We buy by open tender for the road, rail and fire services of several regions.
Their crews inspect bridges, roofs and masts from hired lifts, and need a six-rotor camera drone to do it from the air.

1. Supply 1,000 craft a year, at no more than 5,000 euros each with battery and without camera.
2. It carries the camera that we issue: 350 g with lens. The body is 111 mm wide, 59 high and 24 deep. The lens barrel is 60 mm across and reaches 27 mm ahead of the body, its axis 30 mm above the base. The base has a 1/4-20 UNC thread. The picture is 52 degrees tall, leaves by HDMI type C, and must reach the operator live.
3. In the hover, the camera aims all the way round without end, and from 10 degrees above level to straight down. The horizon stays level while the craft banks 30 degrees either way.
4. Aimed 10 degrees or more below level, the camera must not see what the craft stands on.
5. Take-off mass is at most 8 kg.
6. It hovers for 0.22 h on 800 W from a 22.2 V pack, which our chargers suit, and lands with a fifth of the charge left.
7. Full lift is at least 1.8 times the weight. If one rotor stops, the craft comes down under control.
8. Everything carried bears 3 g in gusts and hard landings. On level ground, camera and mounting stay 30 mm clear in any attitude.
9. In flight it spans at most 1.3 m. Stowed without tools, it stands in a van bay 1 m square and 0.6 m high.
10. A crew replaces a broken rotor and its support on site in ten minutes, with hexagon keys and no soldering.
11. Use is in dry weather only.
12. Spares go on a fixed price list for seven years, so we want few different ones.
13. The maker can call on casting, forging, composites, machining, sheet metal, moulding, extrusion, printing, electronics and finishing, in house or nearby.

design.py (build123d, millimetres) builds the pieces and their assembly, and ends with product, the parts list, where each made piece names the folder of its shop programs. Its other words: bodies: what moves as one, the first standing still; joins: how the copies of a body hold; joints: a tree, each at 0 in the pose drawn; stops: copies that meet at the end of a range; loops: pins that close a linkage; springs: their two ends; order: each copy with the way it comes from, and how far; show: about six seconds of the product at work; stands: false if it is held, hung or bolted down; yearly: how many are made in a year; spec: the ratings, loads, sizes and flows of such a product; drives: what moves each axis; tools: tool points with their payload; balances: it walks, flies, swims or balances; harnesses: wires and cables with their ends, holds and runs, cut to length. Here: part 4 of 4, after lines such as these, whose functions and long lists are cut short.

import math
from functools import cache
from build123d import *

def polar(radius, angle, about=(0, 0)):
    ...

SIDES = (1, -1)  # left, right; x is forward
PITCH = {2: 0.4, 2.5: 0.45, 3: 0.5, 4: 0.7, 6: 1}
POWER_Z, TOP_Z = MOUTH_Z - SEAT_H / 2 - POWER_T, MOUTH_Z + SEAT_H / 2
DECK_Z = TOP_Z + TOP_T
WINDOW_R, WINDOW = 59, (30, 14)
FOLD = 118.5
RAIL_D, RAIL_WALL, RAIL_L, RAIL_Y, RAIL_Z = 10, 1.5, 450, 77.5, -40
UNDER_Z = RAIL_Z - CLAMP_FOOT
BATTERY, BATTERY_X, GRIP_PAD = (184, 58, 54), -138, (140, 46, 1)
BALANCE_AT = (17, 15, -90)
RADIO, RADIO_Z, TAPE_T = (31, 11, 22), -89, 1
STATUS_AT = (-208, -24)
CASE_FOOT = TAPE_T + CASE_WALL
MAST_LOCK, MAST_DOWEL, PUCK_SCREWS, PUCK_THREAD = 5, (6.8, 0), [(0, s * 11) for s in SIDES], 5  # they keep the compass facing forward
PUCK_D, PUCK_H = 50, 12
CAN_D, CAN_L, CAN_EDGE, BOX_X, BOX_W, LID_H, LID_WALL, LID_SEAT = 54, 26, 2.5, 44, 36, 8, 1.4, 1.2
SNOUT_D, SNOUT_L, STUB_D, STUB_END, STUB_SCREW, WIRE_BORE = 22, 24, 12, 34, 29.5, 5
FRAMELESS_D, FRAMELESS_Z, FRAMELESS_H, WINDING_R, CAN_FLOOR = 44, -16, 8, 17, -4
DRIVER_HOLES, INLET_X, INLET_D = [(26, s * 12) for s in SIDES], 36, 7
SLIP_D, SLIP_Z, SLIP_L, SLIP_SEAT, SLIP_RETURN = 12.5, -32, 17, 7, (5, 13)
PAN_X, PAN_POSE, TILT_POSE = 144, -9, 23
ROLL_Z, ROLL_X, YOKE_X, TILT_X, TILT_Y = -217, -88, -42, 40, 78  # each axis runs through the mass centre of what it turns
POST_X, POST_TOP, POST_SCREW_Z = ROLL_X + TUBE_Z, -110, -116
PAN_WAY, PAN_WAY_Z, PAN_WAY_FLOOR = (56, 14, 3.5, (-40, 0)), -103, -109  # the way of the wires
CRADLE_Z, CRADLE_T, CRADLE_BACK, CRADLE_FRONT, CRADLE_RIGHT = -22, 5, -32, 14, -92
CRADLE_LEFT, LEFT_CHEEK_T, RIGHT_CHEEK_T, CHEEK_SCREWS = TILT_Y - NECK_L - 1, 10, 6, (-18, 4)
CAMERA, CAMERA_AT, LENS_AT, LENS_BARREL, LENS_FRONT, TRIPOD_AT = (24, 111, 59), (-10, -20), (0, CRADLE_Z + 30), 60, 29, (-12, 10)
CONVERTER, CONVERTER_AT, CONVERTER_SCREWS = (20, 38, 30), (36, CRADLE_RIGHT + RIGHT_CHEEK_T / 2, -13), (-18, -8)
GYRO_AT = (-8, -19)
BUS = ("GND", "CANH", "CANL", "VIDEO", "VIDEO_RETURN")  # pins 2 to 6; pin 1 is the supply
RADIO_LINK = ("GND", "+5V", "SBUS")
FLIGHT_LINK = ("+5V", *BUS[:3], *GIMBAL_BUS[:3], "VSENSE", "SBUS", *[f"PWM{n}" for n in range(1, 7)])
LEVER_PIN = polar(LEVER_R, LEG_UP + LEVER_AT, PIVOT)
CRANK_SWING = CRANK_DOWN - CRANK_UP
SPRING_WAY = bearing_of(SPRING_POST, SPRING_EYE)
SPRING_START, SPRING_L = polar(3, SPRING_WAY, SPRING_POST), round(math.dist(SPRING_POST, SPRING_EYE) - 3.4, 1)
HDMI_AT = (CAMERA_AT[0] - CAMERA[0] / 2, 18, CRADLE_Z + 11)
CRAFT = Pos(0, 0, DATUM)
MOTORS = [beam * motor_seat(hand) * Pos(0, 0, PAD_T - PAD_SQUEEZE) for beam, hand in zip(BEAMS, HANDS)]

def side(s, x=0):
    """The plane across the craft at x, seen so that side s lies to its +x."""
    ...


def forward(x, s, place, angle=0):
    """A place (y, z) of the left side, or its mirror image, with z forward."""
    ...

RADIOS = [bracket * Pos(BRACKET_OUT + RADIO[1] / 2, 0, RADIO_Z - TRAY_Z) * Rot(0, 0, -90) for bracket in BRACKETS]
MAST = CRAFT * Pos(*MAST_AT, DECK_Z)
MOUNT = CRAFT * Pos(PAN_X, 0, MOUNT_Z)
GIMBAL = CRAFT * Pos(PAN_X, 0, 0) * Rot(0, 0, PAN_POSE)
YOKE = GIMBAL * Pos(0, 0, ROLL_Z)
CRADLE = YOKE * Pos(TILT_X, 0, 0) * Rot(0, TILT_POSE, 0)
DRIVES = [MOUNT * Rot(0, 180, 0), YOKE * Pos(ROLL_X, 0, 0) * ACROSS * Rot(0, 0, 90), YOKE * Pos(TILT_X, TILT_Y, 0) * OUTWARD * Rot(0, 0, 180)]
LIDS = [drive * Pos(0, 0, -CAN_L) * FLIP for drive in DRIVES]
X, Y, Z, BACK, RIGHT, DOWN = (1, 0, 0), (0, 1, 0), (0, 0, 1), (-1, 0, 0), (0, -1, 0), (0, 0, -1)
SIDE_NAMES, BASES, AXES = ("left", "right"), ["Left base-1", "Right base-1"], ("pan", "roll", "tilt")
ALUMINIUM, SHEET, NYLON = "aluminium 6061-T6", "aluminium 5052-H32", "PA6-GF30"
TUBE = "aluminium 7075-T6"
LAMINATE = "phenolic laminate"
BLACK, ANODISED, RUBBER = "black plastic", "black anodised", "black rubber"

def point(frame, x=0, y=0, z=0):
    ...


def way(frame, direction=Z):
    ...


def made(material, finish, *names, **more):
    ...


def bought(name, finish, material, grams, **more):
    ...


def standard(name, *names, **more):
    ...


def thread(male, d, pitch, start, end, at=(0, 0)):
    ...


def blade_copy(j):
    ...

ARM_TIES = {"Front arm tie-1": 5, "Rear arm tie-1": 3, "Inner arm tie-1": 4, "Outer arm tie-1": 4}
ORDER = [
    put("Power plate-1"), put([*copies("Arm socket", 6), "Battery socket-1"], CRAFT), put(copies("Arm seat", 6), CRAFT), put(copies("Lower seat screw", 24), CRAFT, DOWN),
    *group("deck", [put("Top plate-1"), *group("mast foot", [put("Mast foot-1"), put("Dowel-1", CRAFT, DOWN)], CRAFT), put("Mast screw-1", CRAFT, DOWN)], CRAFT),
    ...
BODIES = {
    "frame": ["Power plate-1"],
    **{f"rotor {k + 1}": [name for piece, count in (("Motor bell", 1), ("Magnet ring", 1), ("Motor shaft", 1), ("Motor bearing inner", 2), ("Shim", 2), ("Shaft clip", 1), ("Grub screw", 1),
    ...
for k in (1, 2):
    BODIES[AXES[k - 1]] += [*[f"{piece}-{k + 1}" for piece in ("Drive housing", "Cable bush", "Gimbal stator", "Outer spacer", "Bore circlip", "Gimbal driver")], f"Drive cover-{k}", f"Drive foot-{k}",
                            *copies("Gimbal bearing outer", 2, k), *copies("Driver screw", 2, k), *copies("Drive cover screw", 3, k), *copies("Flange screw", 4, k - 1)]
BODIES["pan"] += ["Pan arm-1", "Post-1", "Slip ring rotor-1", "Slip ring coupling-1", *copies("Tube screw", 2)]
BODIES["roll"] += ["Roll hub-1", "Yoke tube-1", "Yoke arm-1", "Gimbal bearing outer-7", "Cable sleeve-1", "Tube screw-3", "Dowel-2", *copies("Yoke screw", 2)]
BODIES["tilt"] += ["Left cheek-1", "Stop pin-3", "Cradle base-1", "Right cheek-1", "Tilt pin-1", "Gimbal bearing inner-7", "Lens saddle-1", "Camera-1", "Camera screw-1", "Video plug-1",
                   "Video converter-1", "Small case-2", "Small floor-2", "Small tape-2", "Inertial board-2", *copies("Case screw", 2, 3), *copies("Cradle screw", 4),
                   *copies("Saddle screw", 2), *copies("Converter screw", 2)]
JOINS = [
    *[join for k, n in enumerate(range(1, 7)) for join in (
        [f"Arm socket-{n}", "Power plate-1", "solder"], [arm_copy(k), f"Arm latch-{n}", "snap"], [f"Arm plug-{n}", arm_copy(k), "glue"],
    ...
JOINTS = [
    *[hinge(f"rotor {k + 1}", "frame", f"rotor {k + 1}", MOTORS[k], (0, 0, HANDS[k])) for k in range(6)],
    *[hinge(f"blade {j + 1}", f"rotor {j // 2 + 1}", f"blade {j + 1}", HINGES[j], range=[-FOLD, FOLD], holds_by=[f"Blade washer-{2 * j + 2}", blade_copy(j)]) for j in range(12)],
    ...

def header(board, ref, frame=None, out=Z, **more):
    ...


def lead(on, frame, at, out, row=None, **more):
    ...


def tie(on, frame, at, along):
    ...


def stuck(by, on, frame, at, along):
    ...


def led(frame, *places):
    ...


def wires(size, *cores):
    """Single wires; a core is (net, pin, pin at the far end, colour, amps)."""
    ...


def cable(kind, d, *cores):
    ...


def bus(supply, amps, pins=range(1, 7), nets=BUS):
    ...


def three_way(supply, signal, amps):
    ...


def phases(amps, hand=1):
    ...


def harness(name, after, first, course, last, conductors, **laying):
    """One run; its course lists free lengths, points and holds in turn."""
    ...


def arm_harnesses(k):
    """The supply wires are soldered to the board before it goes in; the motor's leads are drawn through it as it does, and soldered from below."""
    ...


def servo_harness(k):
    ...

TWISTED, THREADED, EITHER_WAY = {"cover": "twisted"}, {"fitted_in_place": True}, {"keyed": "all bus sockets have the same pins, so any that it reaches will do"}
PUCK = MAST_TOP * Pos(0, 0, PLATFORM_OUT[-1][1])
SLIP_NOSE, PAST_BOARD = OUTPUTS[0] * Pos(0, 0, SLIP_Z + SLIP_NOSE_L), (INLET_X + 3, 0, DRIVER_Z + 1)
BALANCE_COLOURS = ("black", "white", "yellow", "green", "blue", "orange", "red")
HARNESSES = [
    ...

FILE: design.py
    harness("Balance lead", "Battery strap-1", lead("Battery-1", CRAFT, (BATTERY_X + BATTERY[0] / 2, 15, -96), X, Y, pitch=1.5), [67, *led(CRAFT, (-5, 15, -85))],
            lead("Balance plug-1", CRAFT, BALANCE_AT, BACK, Y, pitch=2.5),
            wires("AWG24 silicone", *[(f"CELL{pin - 1}", pin, pin, colour, 0.1) for pin, colour in enumerate(BALANCE_COLOURS, 1)])),
    *[run for k in range(6) for run in arm_harnesses(k)],
    harness("Flight link", "@case 3", header("Power plate-1", "J8"), [65, *led(CRAFT, (*polar(WINDOW_R, 60), TOP_Z), (36, 42, 33))], header("Flight controller-1", "J1"),
            wires("AWG28 silicone", *[(net, pin, pin, {"+5V": "red", "GND": "black"}.get(net, "grey"), 0.5 if pin < 3 else 0.01) for pin, net in enumerate(FLIGHT_LINK, 1)])),
    harness("Sensor link", "@case 3", header("Flight controller-1", "J2", **EITHER_WAY), [55, *led(CRAFT, (10, 38, 31))], header("Inertial board-1", "J1"),
            wires("AWG28 silicone", *bus("+5V>VIN", 0.2, (1, 2, 3, 4))), **TWISTED),
    harness("Compass", "Compass puck-1", header("Inertial board-1", "J2", **EITHER_WAY),
            [53, *led(CRAFT, (-14, -34, 29)), stuck("tape", "Top plate-1", CRAFT, (-48, -35, DECK_Z + 1.5), BACK),
             140, *led(CRAFT, (-92, -46, 33), (-80, -60, 38), (-54, -62, 36)), tie("Mast-1", MAST, (-2.9, 2.9, 44), Z), 51, tie("Mast-1", MAST, (0, 4.1, 94), Z),
             85, *led(MAST, (14, 4, 110), (36, 2, 112), (45, 0, 121))],
            lead("Compass puck-1", PUCK, (PUCK_D / 2, 0, 3.3), X), cable("2x2x0.08 twisted-pair cable", 2.6, *bus("VIN", 0.1, (1, 2, 3, 4)))),
    harness("Gear link", "Tray screw-1", header("Power plate-1", "J9", **EITHER_WAY), [70, *led(CRAFT, (-27, 0, -36), (-38, 0, -50))], header("Gear controller-1", "J1"),
            wires("AWG26 silicone", *bus("VGEAR>VIN", 1.2)), **TWISTED),
    *[servo_harness(k) for k in range(2)],
    harness("Receiver", "Tray screw-1", header("Power plate-1", "J11"),
            [150, *led(CRAFT, (-72, 4, -29), (-110, 16, -30), (-140, 30, -43)), stuck("tape", "Battery tray-1", CRAFT, (-178, 48, UNDER_Z + 1.6), BACK),
             300, *led(CRAFT, (-200, 54, -52), (-205, 63, -86), (-220, 65, -121), (-224, 65, -143), (-212, 65, -151), (-186, 67, -137), (-152, 76, -106))],
            lead("Receiver-1", RADIOS[1], (-RADIO[0] / 2, 0, 0), BACK), cable("3x0.14 cable", 2.8, *three_way(*RADIO_LINK[1:], 0.1))),
    harness("Status lamp", "Tray screw-1", header("Gear controller-1", "J4"), [105, *led(CRAFT, (-150, -10, -41))],
            lead("Status lamp-1", CRAFT, (STATUS_AT[0] + 8, STATUS_AT[1], UNDER_Z + 6), X), cable("2x2x0.08 twisted-pair cable", 2.6, *bus("+6V", 0.2, (1, 2, 3, 4)))),
    harness("Video downlink", "Tray screw-1", header("Gear controller-1", "J5"),
            [110, *led(CRAFT, (-124, -24, -40), (-136, -58, -36)), tie("Rail-2", CRAFT, (-166, -RAIL_Y, RAIL_Z + 6.6), BACK), 95, *led(CRAFT, (-196, -88, -32), (-213, -96, -48))],
            lead("Video transmitter-1", RADIOS[0], (11, 0, RADIO[2] / 2), Z), cable("2x2x0.08 screened twisted-pair cable", 2.8, *bus("VIN", 0.15, (1, 2, 5, 6)))),
    harness("Gimbal feed", "Collar screw-1", header("Power plate-1", "J10", after="Damper screw-1"),
            [95, *led(CRAFT, (56, -28, -44)), stuck("tape", "Mount plate-1", MOUNT, (-52, -54, 2.4), X),
             180, *led(MOUNT, (-21, -55, 20), (6, -55, 27), (32, -55, 20), (17, -54, 0), (0, -42, -9)), stuck("tape", "Mount plate-1", MOUNT, (-24, -27, -5.4), (-0.7, 0.7, 0)),
             84, *led(MOUNT, (-34, -12, -17), (-INLET_X, 0, -9)), *led(DRIVES[0], PAST_BOARD)],
            header("Gimbal driver-1", "J1", **THREADED), wires("AWG26 silicone", *bus("VGIMBAL>VIN", 1, nets=("GND", "CAN2H>CANH", "CAN2L>CANL", *BUS[3:]))), cover="red sleeve"),
    harness("Slip ring", "Stub screw-1", header("Gimbal driver-1", "J2", **THREADED, **EITHER_WAY), [95, *led(LIDS[0], (*SLIP_RETURN, LID_H), (8, 20, 30), (4, 10, 46))],
            lead("Slip ring case-1", DRIVES[0], (0, 0, SLIP_Z - SLIP_L), DOWN, Y, pitch=1), wires("AWG26 PTFE", *bus("VIN", 0.7)), **TWISTED),
    harness("Post", "Stub screw-1", lead("Slip ring rotor-1", SLIP_NOSE, (), Z, pins={str(n + 1): point(SLIP_NOSE, *polar(0.9, 60 * n)) for n in range(6)}),
            [168, *led(GIMBAL, (0, 0, -94), (-8, 0, PAN_WAY_Z), (-28, 3, -107), (-36, 2, -99), (-28, 0, -92), (-20, -2, -99), (-28, -3, -107)),  # the loop lets the pan cover lift
             stuck("tape", "Pan arm-1", GIMBAL, (-48, 0, PAN_WAY_FLOOR + 1.5), BACK),
             146, *led(GIMBAL, (-64, 0, -106), (POST_X, 0, -118), (POST_X + 2, 0, ROLL_Z + 48), (ROLL_X + 4, 0, ROLL_Z + INLET_X)), *led(DRIVES[1], PAST_BOARD)],
            header("Gimbal driver-2", "J1", **THREADED), wires("AWG26 PTFE", *bus("VIN", 0.7)), **TWISTED),
    harness("Yoke", "Stub screw-2", header("Gimbal driver-2", "J2"),
            [225, *led(DRIVES[1], (4, 0, -28), (0, 0, -22)), *led(YOKE, (YOKE_X - 10, 0, 0), (YOKE_X + 2, 12, 0), (YOKE_X + 12, 52, 0), (-5, 62, 0), (TILT_X - INLET_X, TILT_Y - 4, 0)),
             *led(DRIVES[2], PAST_BOARD)],
            header("Gimbal driver-3", "J1", **THREADED), wires("AWG26 silicone", *bus("VIN", 0.4)), **TWISTED),
    harness("Cradle", "Tilt pin-1", header("Gimbal driver-3", "J2", **THREADED),
            [94, *led(DRIVES[2], (4, 0, -28), (0, 0, -22), (0, 0, STUB_END - 2)), tie("Left cheek-1", CRADLE, (-5, CRADLE_LEFT - LEFT_CHEEK_T - 1.9, -10), DOWN),
             42, stuck("tape", "Cradle base-1", CRADLE, (-29.5, 20, CRADLE_Z + 1.8), RIGHT), 83, stuck("tape", "Cradle base-1", CRADLE, (-29.5, -62, CRADLE_Z + 1.8), RIGHT),
             80, *led(CRADLE, (-44, -80, -20), (-56, -90, -20), (-48, -100, -19))],
            header("Inertial board-2", "J2"), wires("AWG26 silicone", *bus("VIN", 0.1)), **TWISTED),
    harness("Converter", "Tilt pin-1", header("Inertial board-2", "J1"), [13],
            lead("Video converter-1", CRADLE, (CONVERTER_AT[0] - CONVERTER[0] / 2, CRADLE_RIGHT - CASE_FOOT - 7, GYRO_AT[1]), BACK, Z, pitch=1.25),
            wires("AWG26 silicone", *bus("VIN", 0.07, (1, 2, 5, 6)), ("SHUTTER", 7, 7, "green", 0.01))),
    harness("Camera video", "Video plug-1", lead("Camera-1", CRADLE * Pos(*HDMI_AT), (-16, 0, 0), BACK, by="HDMI", drawn="Video plug-1"),
            [100, *led(CRADLE, (-58, 8, -13), (-52, -12, -11)), stuck("tape", "Camera-1", CRADLE, (HDMI_AT[0] - 1.7, -50, HDMI_AT[2]), RIGHT), 82, *led(CRADLE, (-22, -76, -12), (-4, -79, -15))],
            lead("Video converter-1", CRADLE, (CONVERTER_AT[0] - CONVERTER[0] / 2, -79, -15), BACK), {"cables": [{"kind": "slim black HDMI cable", "d": 2.6, "from": "a", "to": "b", "amps": 0.05}]}),
    *[harness(f"Gimbal phases, {axis}", f"Gimbal driver-{k + 1}", header(f"Gimbal driver-{k + 1}", "J3", DRIVES[k]), [4],
              lead(f"Gimbal stator-{k + 1}", DRIVES[k], (0, -WINDING_R, FRAMELESS_Z - 3), DOWN, X, pitch=2), wires("AWG26 PTFE", *phases(0.8))) for k, axis in enumerate(AXES)]]


def flying(turns, legs, **gimbal):
    return {"move": {**{f"rotor {k + 1}": 360 * turns for k in range(6)}, **{f"{name} retract": round(legs * CRANK_SWING, 1) for name in SIDE_NAMES}, **gimbal},
            "seconds": 1.5, "steady": True}


OUTRUNNER = "frameless outrunner motor set 4114, 24N22P, 400 rpm/V, 22.2 V 500 W"
TORQUER = "frameless brushless torque motor 44 x 8, 22.2 V 18 W, 0.2 N m rated, 0.5 N m peak"
RETRACT_SERVO = "low-profile metal gear servo 40 x 20, 300:1, 6 V 9 W, 1.8 N m"
SLIP_RING = "capsule slip ring 12.5 mm, 6 ways of 2 A, gold contacts"

product = {
    "name": "Camera hexacopter",
    "yearly": 1000,
    "pieces": {
        **made("FR4", BLACK, "Power plate"),
        **made("FR4", "green plastic", "Speed controller", "Flight controller", "Gear controller", "Inertial board", "Gimbal driver"),
        **made(LAMINATE, BLACK, "Top plate", "Battery tray", "Mount bar", "Mount plate"),
        **made(NYLON, BLACK, "Arm seat", "Arm CW", "Arm CCW", "Arm cover", "Blade CW", "Blade CCW", "Skid tee", "Spring collar"),
        **made("ASA", BLACK, "Large case", "Small case", "Large floor", "Small floor", "Drive cover", "Pan cover"),
        **made("PC", "#eaf2f4 plastic", "Lamp lens", folder="lens"),  # clear
        **made("stainless spring steel 301", "stainless steel", "Arm latch", flexible=True),
        **made("aluminium A380", "dark grey paint", "Heat sink"),
        **made("silicone", "grey rubber", "Thermal pad"),
        **made("silicone", "#9fd8f2 rubber", "Isolator dome"),
        **made("rubber EPDM", RUBBER, "Motor pad", "Grip pad", "Rail cap", "Skid buffer", "Damper ring"),
        **made("foam", "dark grey foam", "Large tape", "Small tape"),
        **made(ALUMINIUM, ANODISED, "Motor base", "Motor bell", "Blade holder", "Blade cap", "Rail clamp", "Left base", "Right base", "Rear frame", "Cross bar", "Crank", "Link",
               "Leg holder", "Spring post", "Isolator bridge", "Damper cup", "Drive housing", "Pan collar", "Drive foot", "Pan arm", "Roll hub", "Yoke tube", "Yoke arm",
               "Cradle base", "Left cheek", "Right cheek", "Lens saddle"),
        **made(ALUMINIUM, "anodised aluminium", "Isolator sleeve", "Isolator stool", "Rail ferrule", "Mast foot", "Mast platform"),
        **made("aluminium 7075-T6", "anodised aluminium", "Mast"),
        **made(ALUMINIUM, "aluminium", "Outer spacer", "Inner spacer"),
        **made(SHEET, ANODISED, "Isolator hanger", "Radio bracket"),
        **made(TUBE, ANODISED, "Rail", "Leg", "Skid", "Skid sleeve", "Post"),
        **made("stainless steel 420", "stainless steel", "Motor shaft"),
        **made("stainless steel 303", "stainless steel", "Drive shaft"),
        **made("stainless steel 304", "stainless steel", "Leg spring"),
        "Arm socket": bought("blind-mate board socket, 2 power contacts of 40 A and 2 signal contacts", BLACK, "PA6", 6),
        "Arm plug": bought("blind-mate panel plug, 2 power contacts of 40 A and 2 signal contacts", BLACK, "PA6", 5),
        "Battery socket": bought("polarised anti-spark board socket, 2 contacts of 7 mm, 150 A", "yellow plastic", "PA6", 13),
        "Battery plug": bought("polarised anti-spark cable plug, 2 contacts of 7 mm, 150 A, on the end of its lead", "yellow plastic", "PA6", 14),
        "Bulk capacitor": bought("radial polymer capacitor 220 uF 35 V, 6.3 x 12", "aluminium", "aluminium", 0.6),
        **{name[:-2]: bought("cable tie 2.5 x 140, cut off", BLACK, "PA6", 0.3, flexible=True) for name in ARM_TIES},
        "Motor stator": bought(OUTRUNNER, "copper", "steel", 88),
        "Magnet ring": bought(OUTRUNNER, "blackened steel", "steel", 33),
        "Gimbal stator": bought(TORQUER, "copper", "steel", 58),
        "Gimbal rotor": bought(TORQUER, "steel", "steel", 24),
        "Encoder magnet": bought("ring magnet 15 x 8 x 2.5, magnetised across", "nickel", "steel", 2.4),
        "Shaft nut": bought("thin brass nut M8 x 0.75, 13 across flats", "brass", "brass", 3.3, threads=thread(False, 8, 0.75, 0, 4)),  # steel would shunt the magnet
        "Servo case": bought(RETRACT_SERVO, "dark grey plastic", "PA6", 44),
        "Servo output": bought(RETRACT_SERVO, "brass", "brass", 2),
        "Slip ring case": bought(SLIP_RING, BLACK, "PC", 5),
        "Slip ring rotor": bought(SLIP_RING, BLACK, "PC", 1),
        "Slip ring coupling": bought("silicone tube 4 x 5, 13 long", "grey rubber", "silicone", 0.1),
        "Battery": bought("LiPo battery pack 6S 22.2 V 10 Ah 15C with AWG8 and balance leads", "#1b2a9a plastic", "PVC", 1400),
        "Balance plug": bought("JST XH plug, 7 ways, on the end of its lead", "white plastic", "PA6", 0.6),
        "Battery strap": bought("hook-and-loop strap 25 x 300 with buckle", "#1d3644 fabric", "fabric", 7, flexible=True),
        "Video transmitter": bought("video transmitter 5.8 GHz, 7 to 28 V 3 W", "dark grey paint", "aluminium", 22, threads=thread(True, 6.35, 0.706, -19, -25)),
        "Aerial": bought("cloverleaf aerial 5.8 GHz with SMA plug", "brass", "brass", 10, threads=thread(False, 6.35, 0.706, 0, -5)),
        "Receiver": bought("radio control receiver 2.4 GHz, serial output, 5 V 0.5 W", "dark grey plastic", "ABS", 14),
        "Status lamp": bought("LED status beacon with CAN input, 6 V 1 W", "white plastic", "PC", 13),
        "Compass puck": bought("satellite receiver with compass, CAN, 5 V 0.5 W", "dark grey plastic", "ABS", 33,
                               threads=[tap for at in PUCK_SCREWS for tap in thread(False, 2, PITCH[2], 0, PUCK_THREAD, at)]),
        "Camera": bought("mirrorless camera with 16 mm pancake lens and its own cell", BLACK, "ABS", 350, threads=thread(False, 6.35, 1.27, CRADLE_Z, CRADLE_Z + 6, TRIPOD_AT)),
        "Camera screw": bought("knurled camera screw 1/4-20 UNC", "aluminium", "aluminium", 7, threads=thread(True, 6.35, 1.27, CRADLE_T, CRADLE_T + 4.5)),
        "Video plug": bought("HDMI type C plug, moulded on its cable", BLACK, "PVC", 3),
        "Video converter": bought("HDMI to analogue video converter with infrared shutter trigger, 7 to 28 V 1.5 W", "dark grey paint", "aluminium", 24),
        "Shim": bought("shim washer 4 x 5.5 x 0.3", "brass", "brass", 0.03),
        "Bore circlip": bought("inverted circlip for bores JV 16 x 1, with no inward lugs", "blackened steel", "spring steel", 0.5, flexible=True),
        "Pivot bush": bought("flanged plain bush 5 x 7 x 6", "grey plastic", "acetal (POM)", 0.2),
        "Crank bush": bought("flanged plain bush 8 x 10 x 4", "grey plastic", "acetal (POM)", 0.3),
        "Cable bush": bought("flanged nylon cable bush 6 x 7 x 11", BLACK, "PA6", 0.2),
        "Cable sleeve": bought("nylon cable sleeve 4.8 x 7 x 4", BLACK, "PA6", 0.1),
        "Link pin": bought("clevis pin 4 x 11.5 with groove", "stainless steel", "stainless steel", 1.3),
        "Motor screw": bought("low-head shoulder screw 4 x 4, M3, grade 10.9", "blackened steel", "steel", 1.4, threads=thread(True, 3, PITCH[3], 0, -5)),
        "Blade screw": bought("button head screw M3 x 10, grade 12.9, with plain shank and locking patch", "blackened steel", "steel", 0.8, threads=thread(True, 3, PITCH[3], -6, -10)),
        "Pivot screw": bought("shoulder screw 5 x 30, M4, grade 12.9", "blackened steel", "steel", 7, threads=thread(True, 4, PITCH[4], 0, -8)),
        "Tilt pin": bought("shoulder screw 8 x 30, M6, yellow zinc", "brass", "steel", 19, threads=thread(True, 6, PITCH[6], 0, -11)),
        **standard("BEARING 684", "Motor bearing outer", "Motor bearing inner"),
        **standard("BEARING 688", "Gimbal bearing outer", "Gimbal bearing inner"),
        **standard("TAPPING 2.9x9.5", "Lower seat screw", "Upper seat screw", "Tee screw", finish="blackened steel"),
        **standard("INSERT M3x6", "Hanger insert"),
        **standard("TAPPING 2.2x6.5", "Cover screw", finish="blackened steel"),
        **standard("TAPPING 2.2x9.5", "Pod screw", "Case screw", finish="blackened steel"),
        **standard("ISO7380 M3x6", "Tube screw"),
        **standard("ISO7380 M3x8", "Holder screw", "Mount screw", "Servo screw", "Leg screw", "Mast screw", "Yoke screw"),
        **standard("ISO7380 M3x10", "Hanger screw", "Bar screw", "Damper screw", "Tray screw", "Bridge screw"),
        **standard("ISO4762 M2x6", "Driver screw", "Drive cover screw", "Mast lock screw", "Puck screw"),
        **standard("ISO4762 M2.5x8", "Pinch screw", "Flange screw"),
        **standard("ISO4762 M2.5x10", "Collar screw", "Cradle screw"),
        **standard("ISO4762 M2.5x20", "Saddle screw"),
        **standard("ISO4762 M2.5x25", "Converter screw"),
        **standard("ISO4762 M3x8", "Stub screw"),
        **standard("ISO4762 M3x10", "Base pinch screw"),
        **standard("ISO4762 M3x30", "Isolator screw"),
        **standard("ISO4762 M3x40", "Post screw"),
        **standard("ISO4026 M2.5x3", "Grub screw"),
        **standard("NYLON M3", "Blade washer"),
        **standard("DIN6799 3.2", "Shaft clip", "Link clip"),
        **standard("ISO2338 3x16", "Stop pin"),
        **standard("ISO2338 2x8", "Dowel"),
    },
    "bodies": BODIES,
    "joins": JOINS,
    "joints": JOINTS,
    "loops": [{"between": [f"{name} link", f"{name} leg"], "at": point(forward(0, s, LEVER_PIN)), "axis": X} for s, name in zip(SIDES, SIDE_NAMES)],
    "stops": [*[{"joint": f"{name} retract", "at": round(CRANK_SWING, 1), "between": [f"Crank-{k + 1}", f"Stop pin-{k + 1}"]} for k, name in enumerate(SIDE_NAMES)],
              *[{"joint": f"blade {j + 1}", "at": s * FOLD, "between": [blade_copy(j), f"Holder screw-{j // 2 * 2 + (j + k) % 2 + 1}"]} for j in range(12) for k, s in enumerate(SIDES)]],
    "springs": [{"copy": f"Leg spring-{k + 1}", "from": ["frame", point(side(s), *SPRING_START)], "to": [f"{SIDE_NAMES[k]} leg", point(side(s), *polar(SPRING_L, SPRING_WAY, SPRING_START))]}
                for k, s in enumerate(SIDES)],
    "drives": [*[{"joint": f"rotor {n}", "by": [f"Motor stator-{n}", f"Magnet ring-{n}"], "rated": 0.3, "peak": 0.55, "speed": 42000} for n in range(1, 7)],
               *[{"joint": f"{name} retract", "by": [f"Servo case-{k + 1}", f"Servo output-{k + 1}"], "rated": 1, "peak": 1.8, "speed": 25} for k, name in enumerate(SIDE_NAMES)],
               *[{"joint": axis, "by": [f"Gimbal stator-{k + 1}", f"Gimbal rotor-{k + 1}"], "rated": 0.2, "peak": peak, "speed": speed}
                 for k, (axis, peak, speed) in enumerate(zip(AXES, (0.5, 0.5, 0.3), (130, 30, 130)))]],
    "tools": [{"on": "Cradle base-1", "at": point(CRADLE), "payload_kg": 0.35}],
    "balances": True,
    "stands": False,
    "harnesses": HARNESSES,
    "order": ORDER,
    "show": [flying(3, 0, pan=-70, roll=20, tilt=-50), flying(6, 0, pan=90, roll=-20, tilt=30), flying(9, 1, pan=-PAN_POSE, roll=0, tilt=TILT_POSE), flying(12, 0, pan=0, roll=0, tilt=0)],
    "spec": {"grams": 6700, "volts": 22.2, "watts": 800, "run_hours": 0.22,
             "loads": [{"on": "Motor base-1", "newtons": 25, "way": way(MOTORS[0])}, {"on": "Battery tray-1", "newtons": 42, "way": DOWN}]},  # full thrust; the pack at 3 g
}
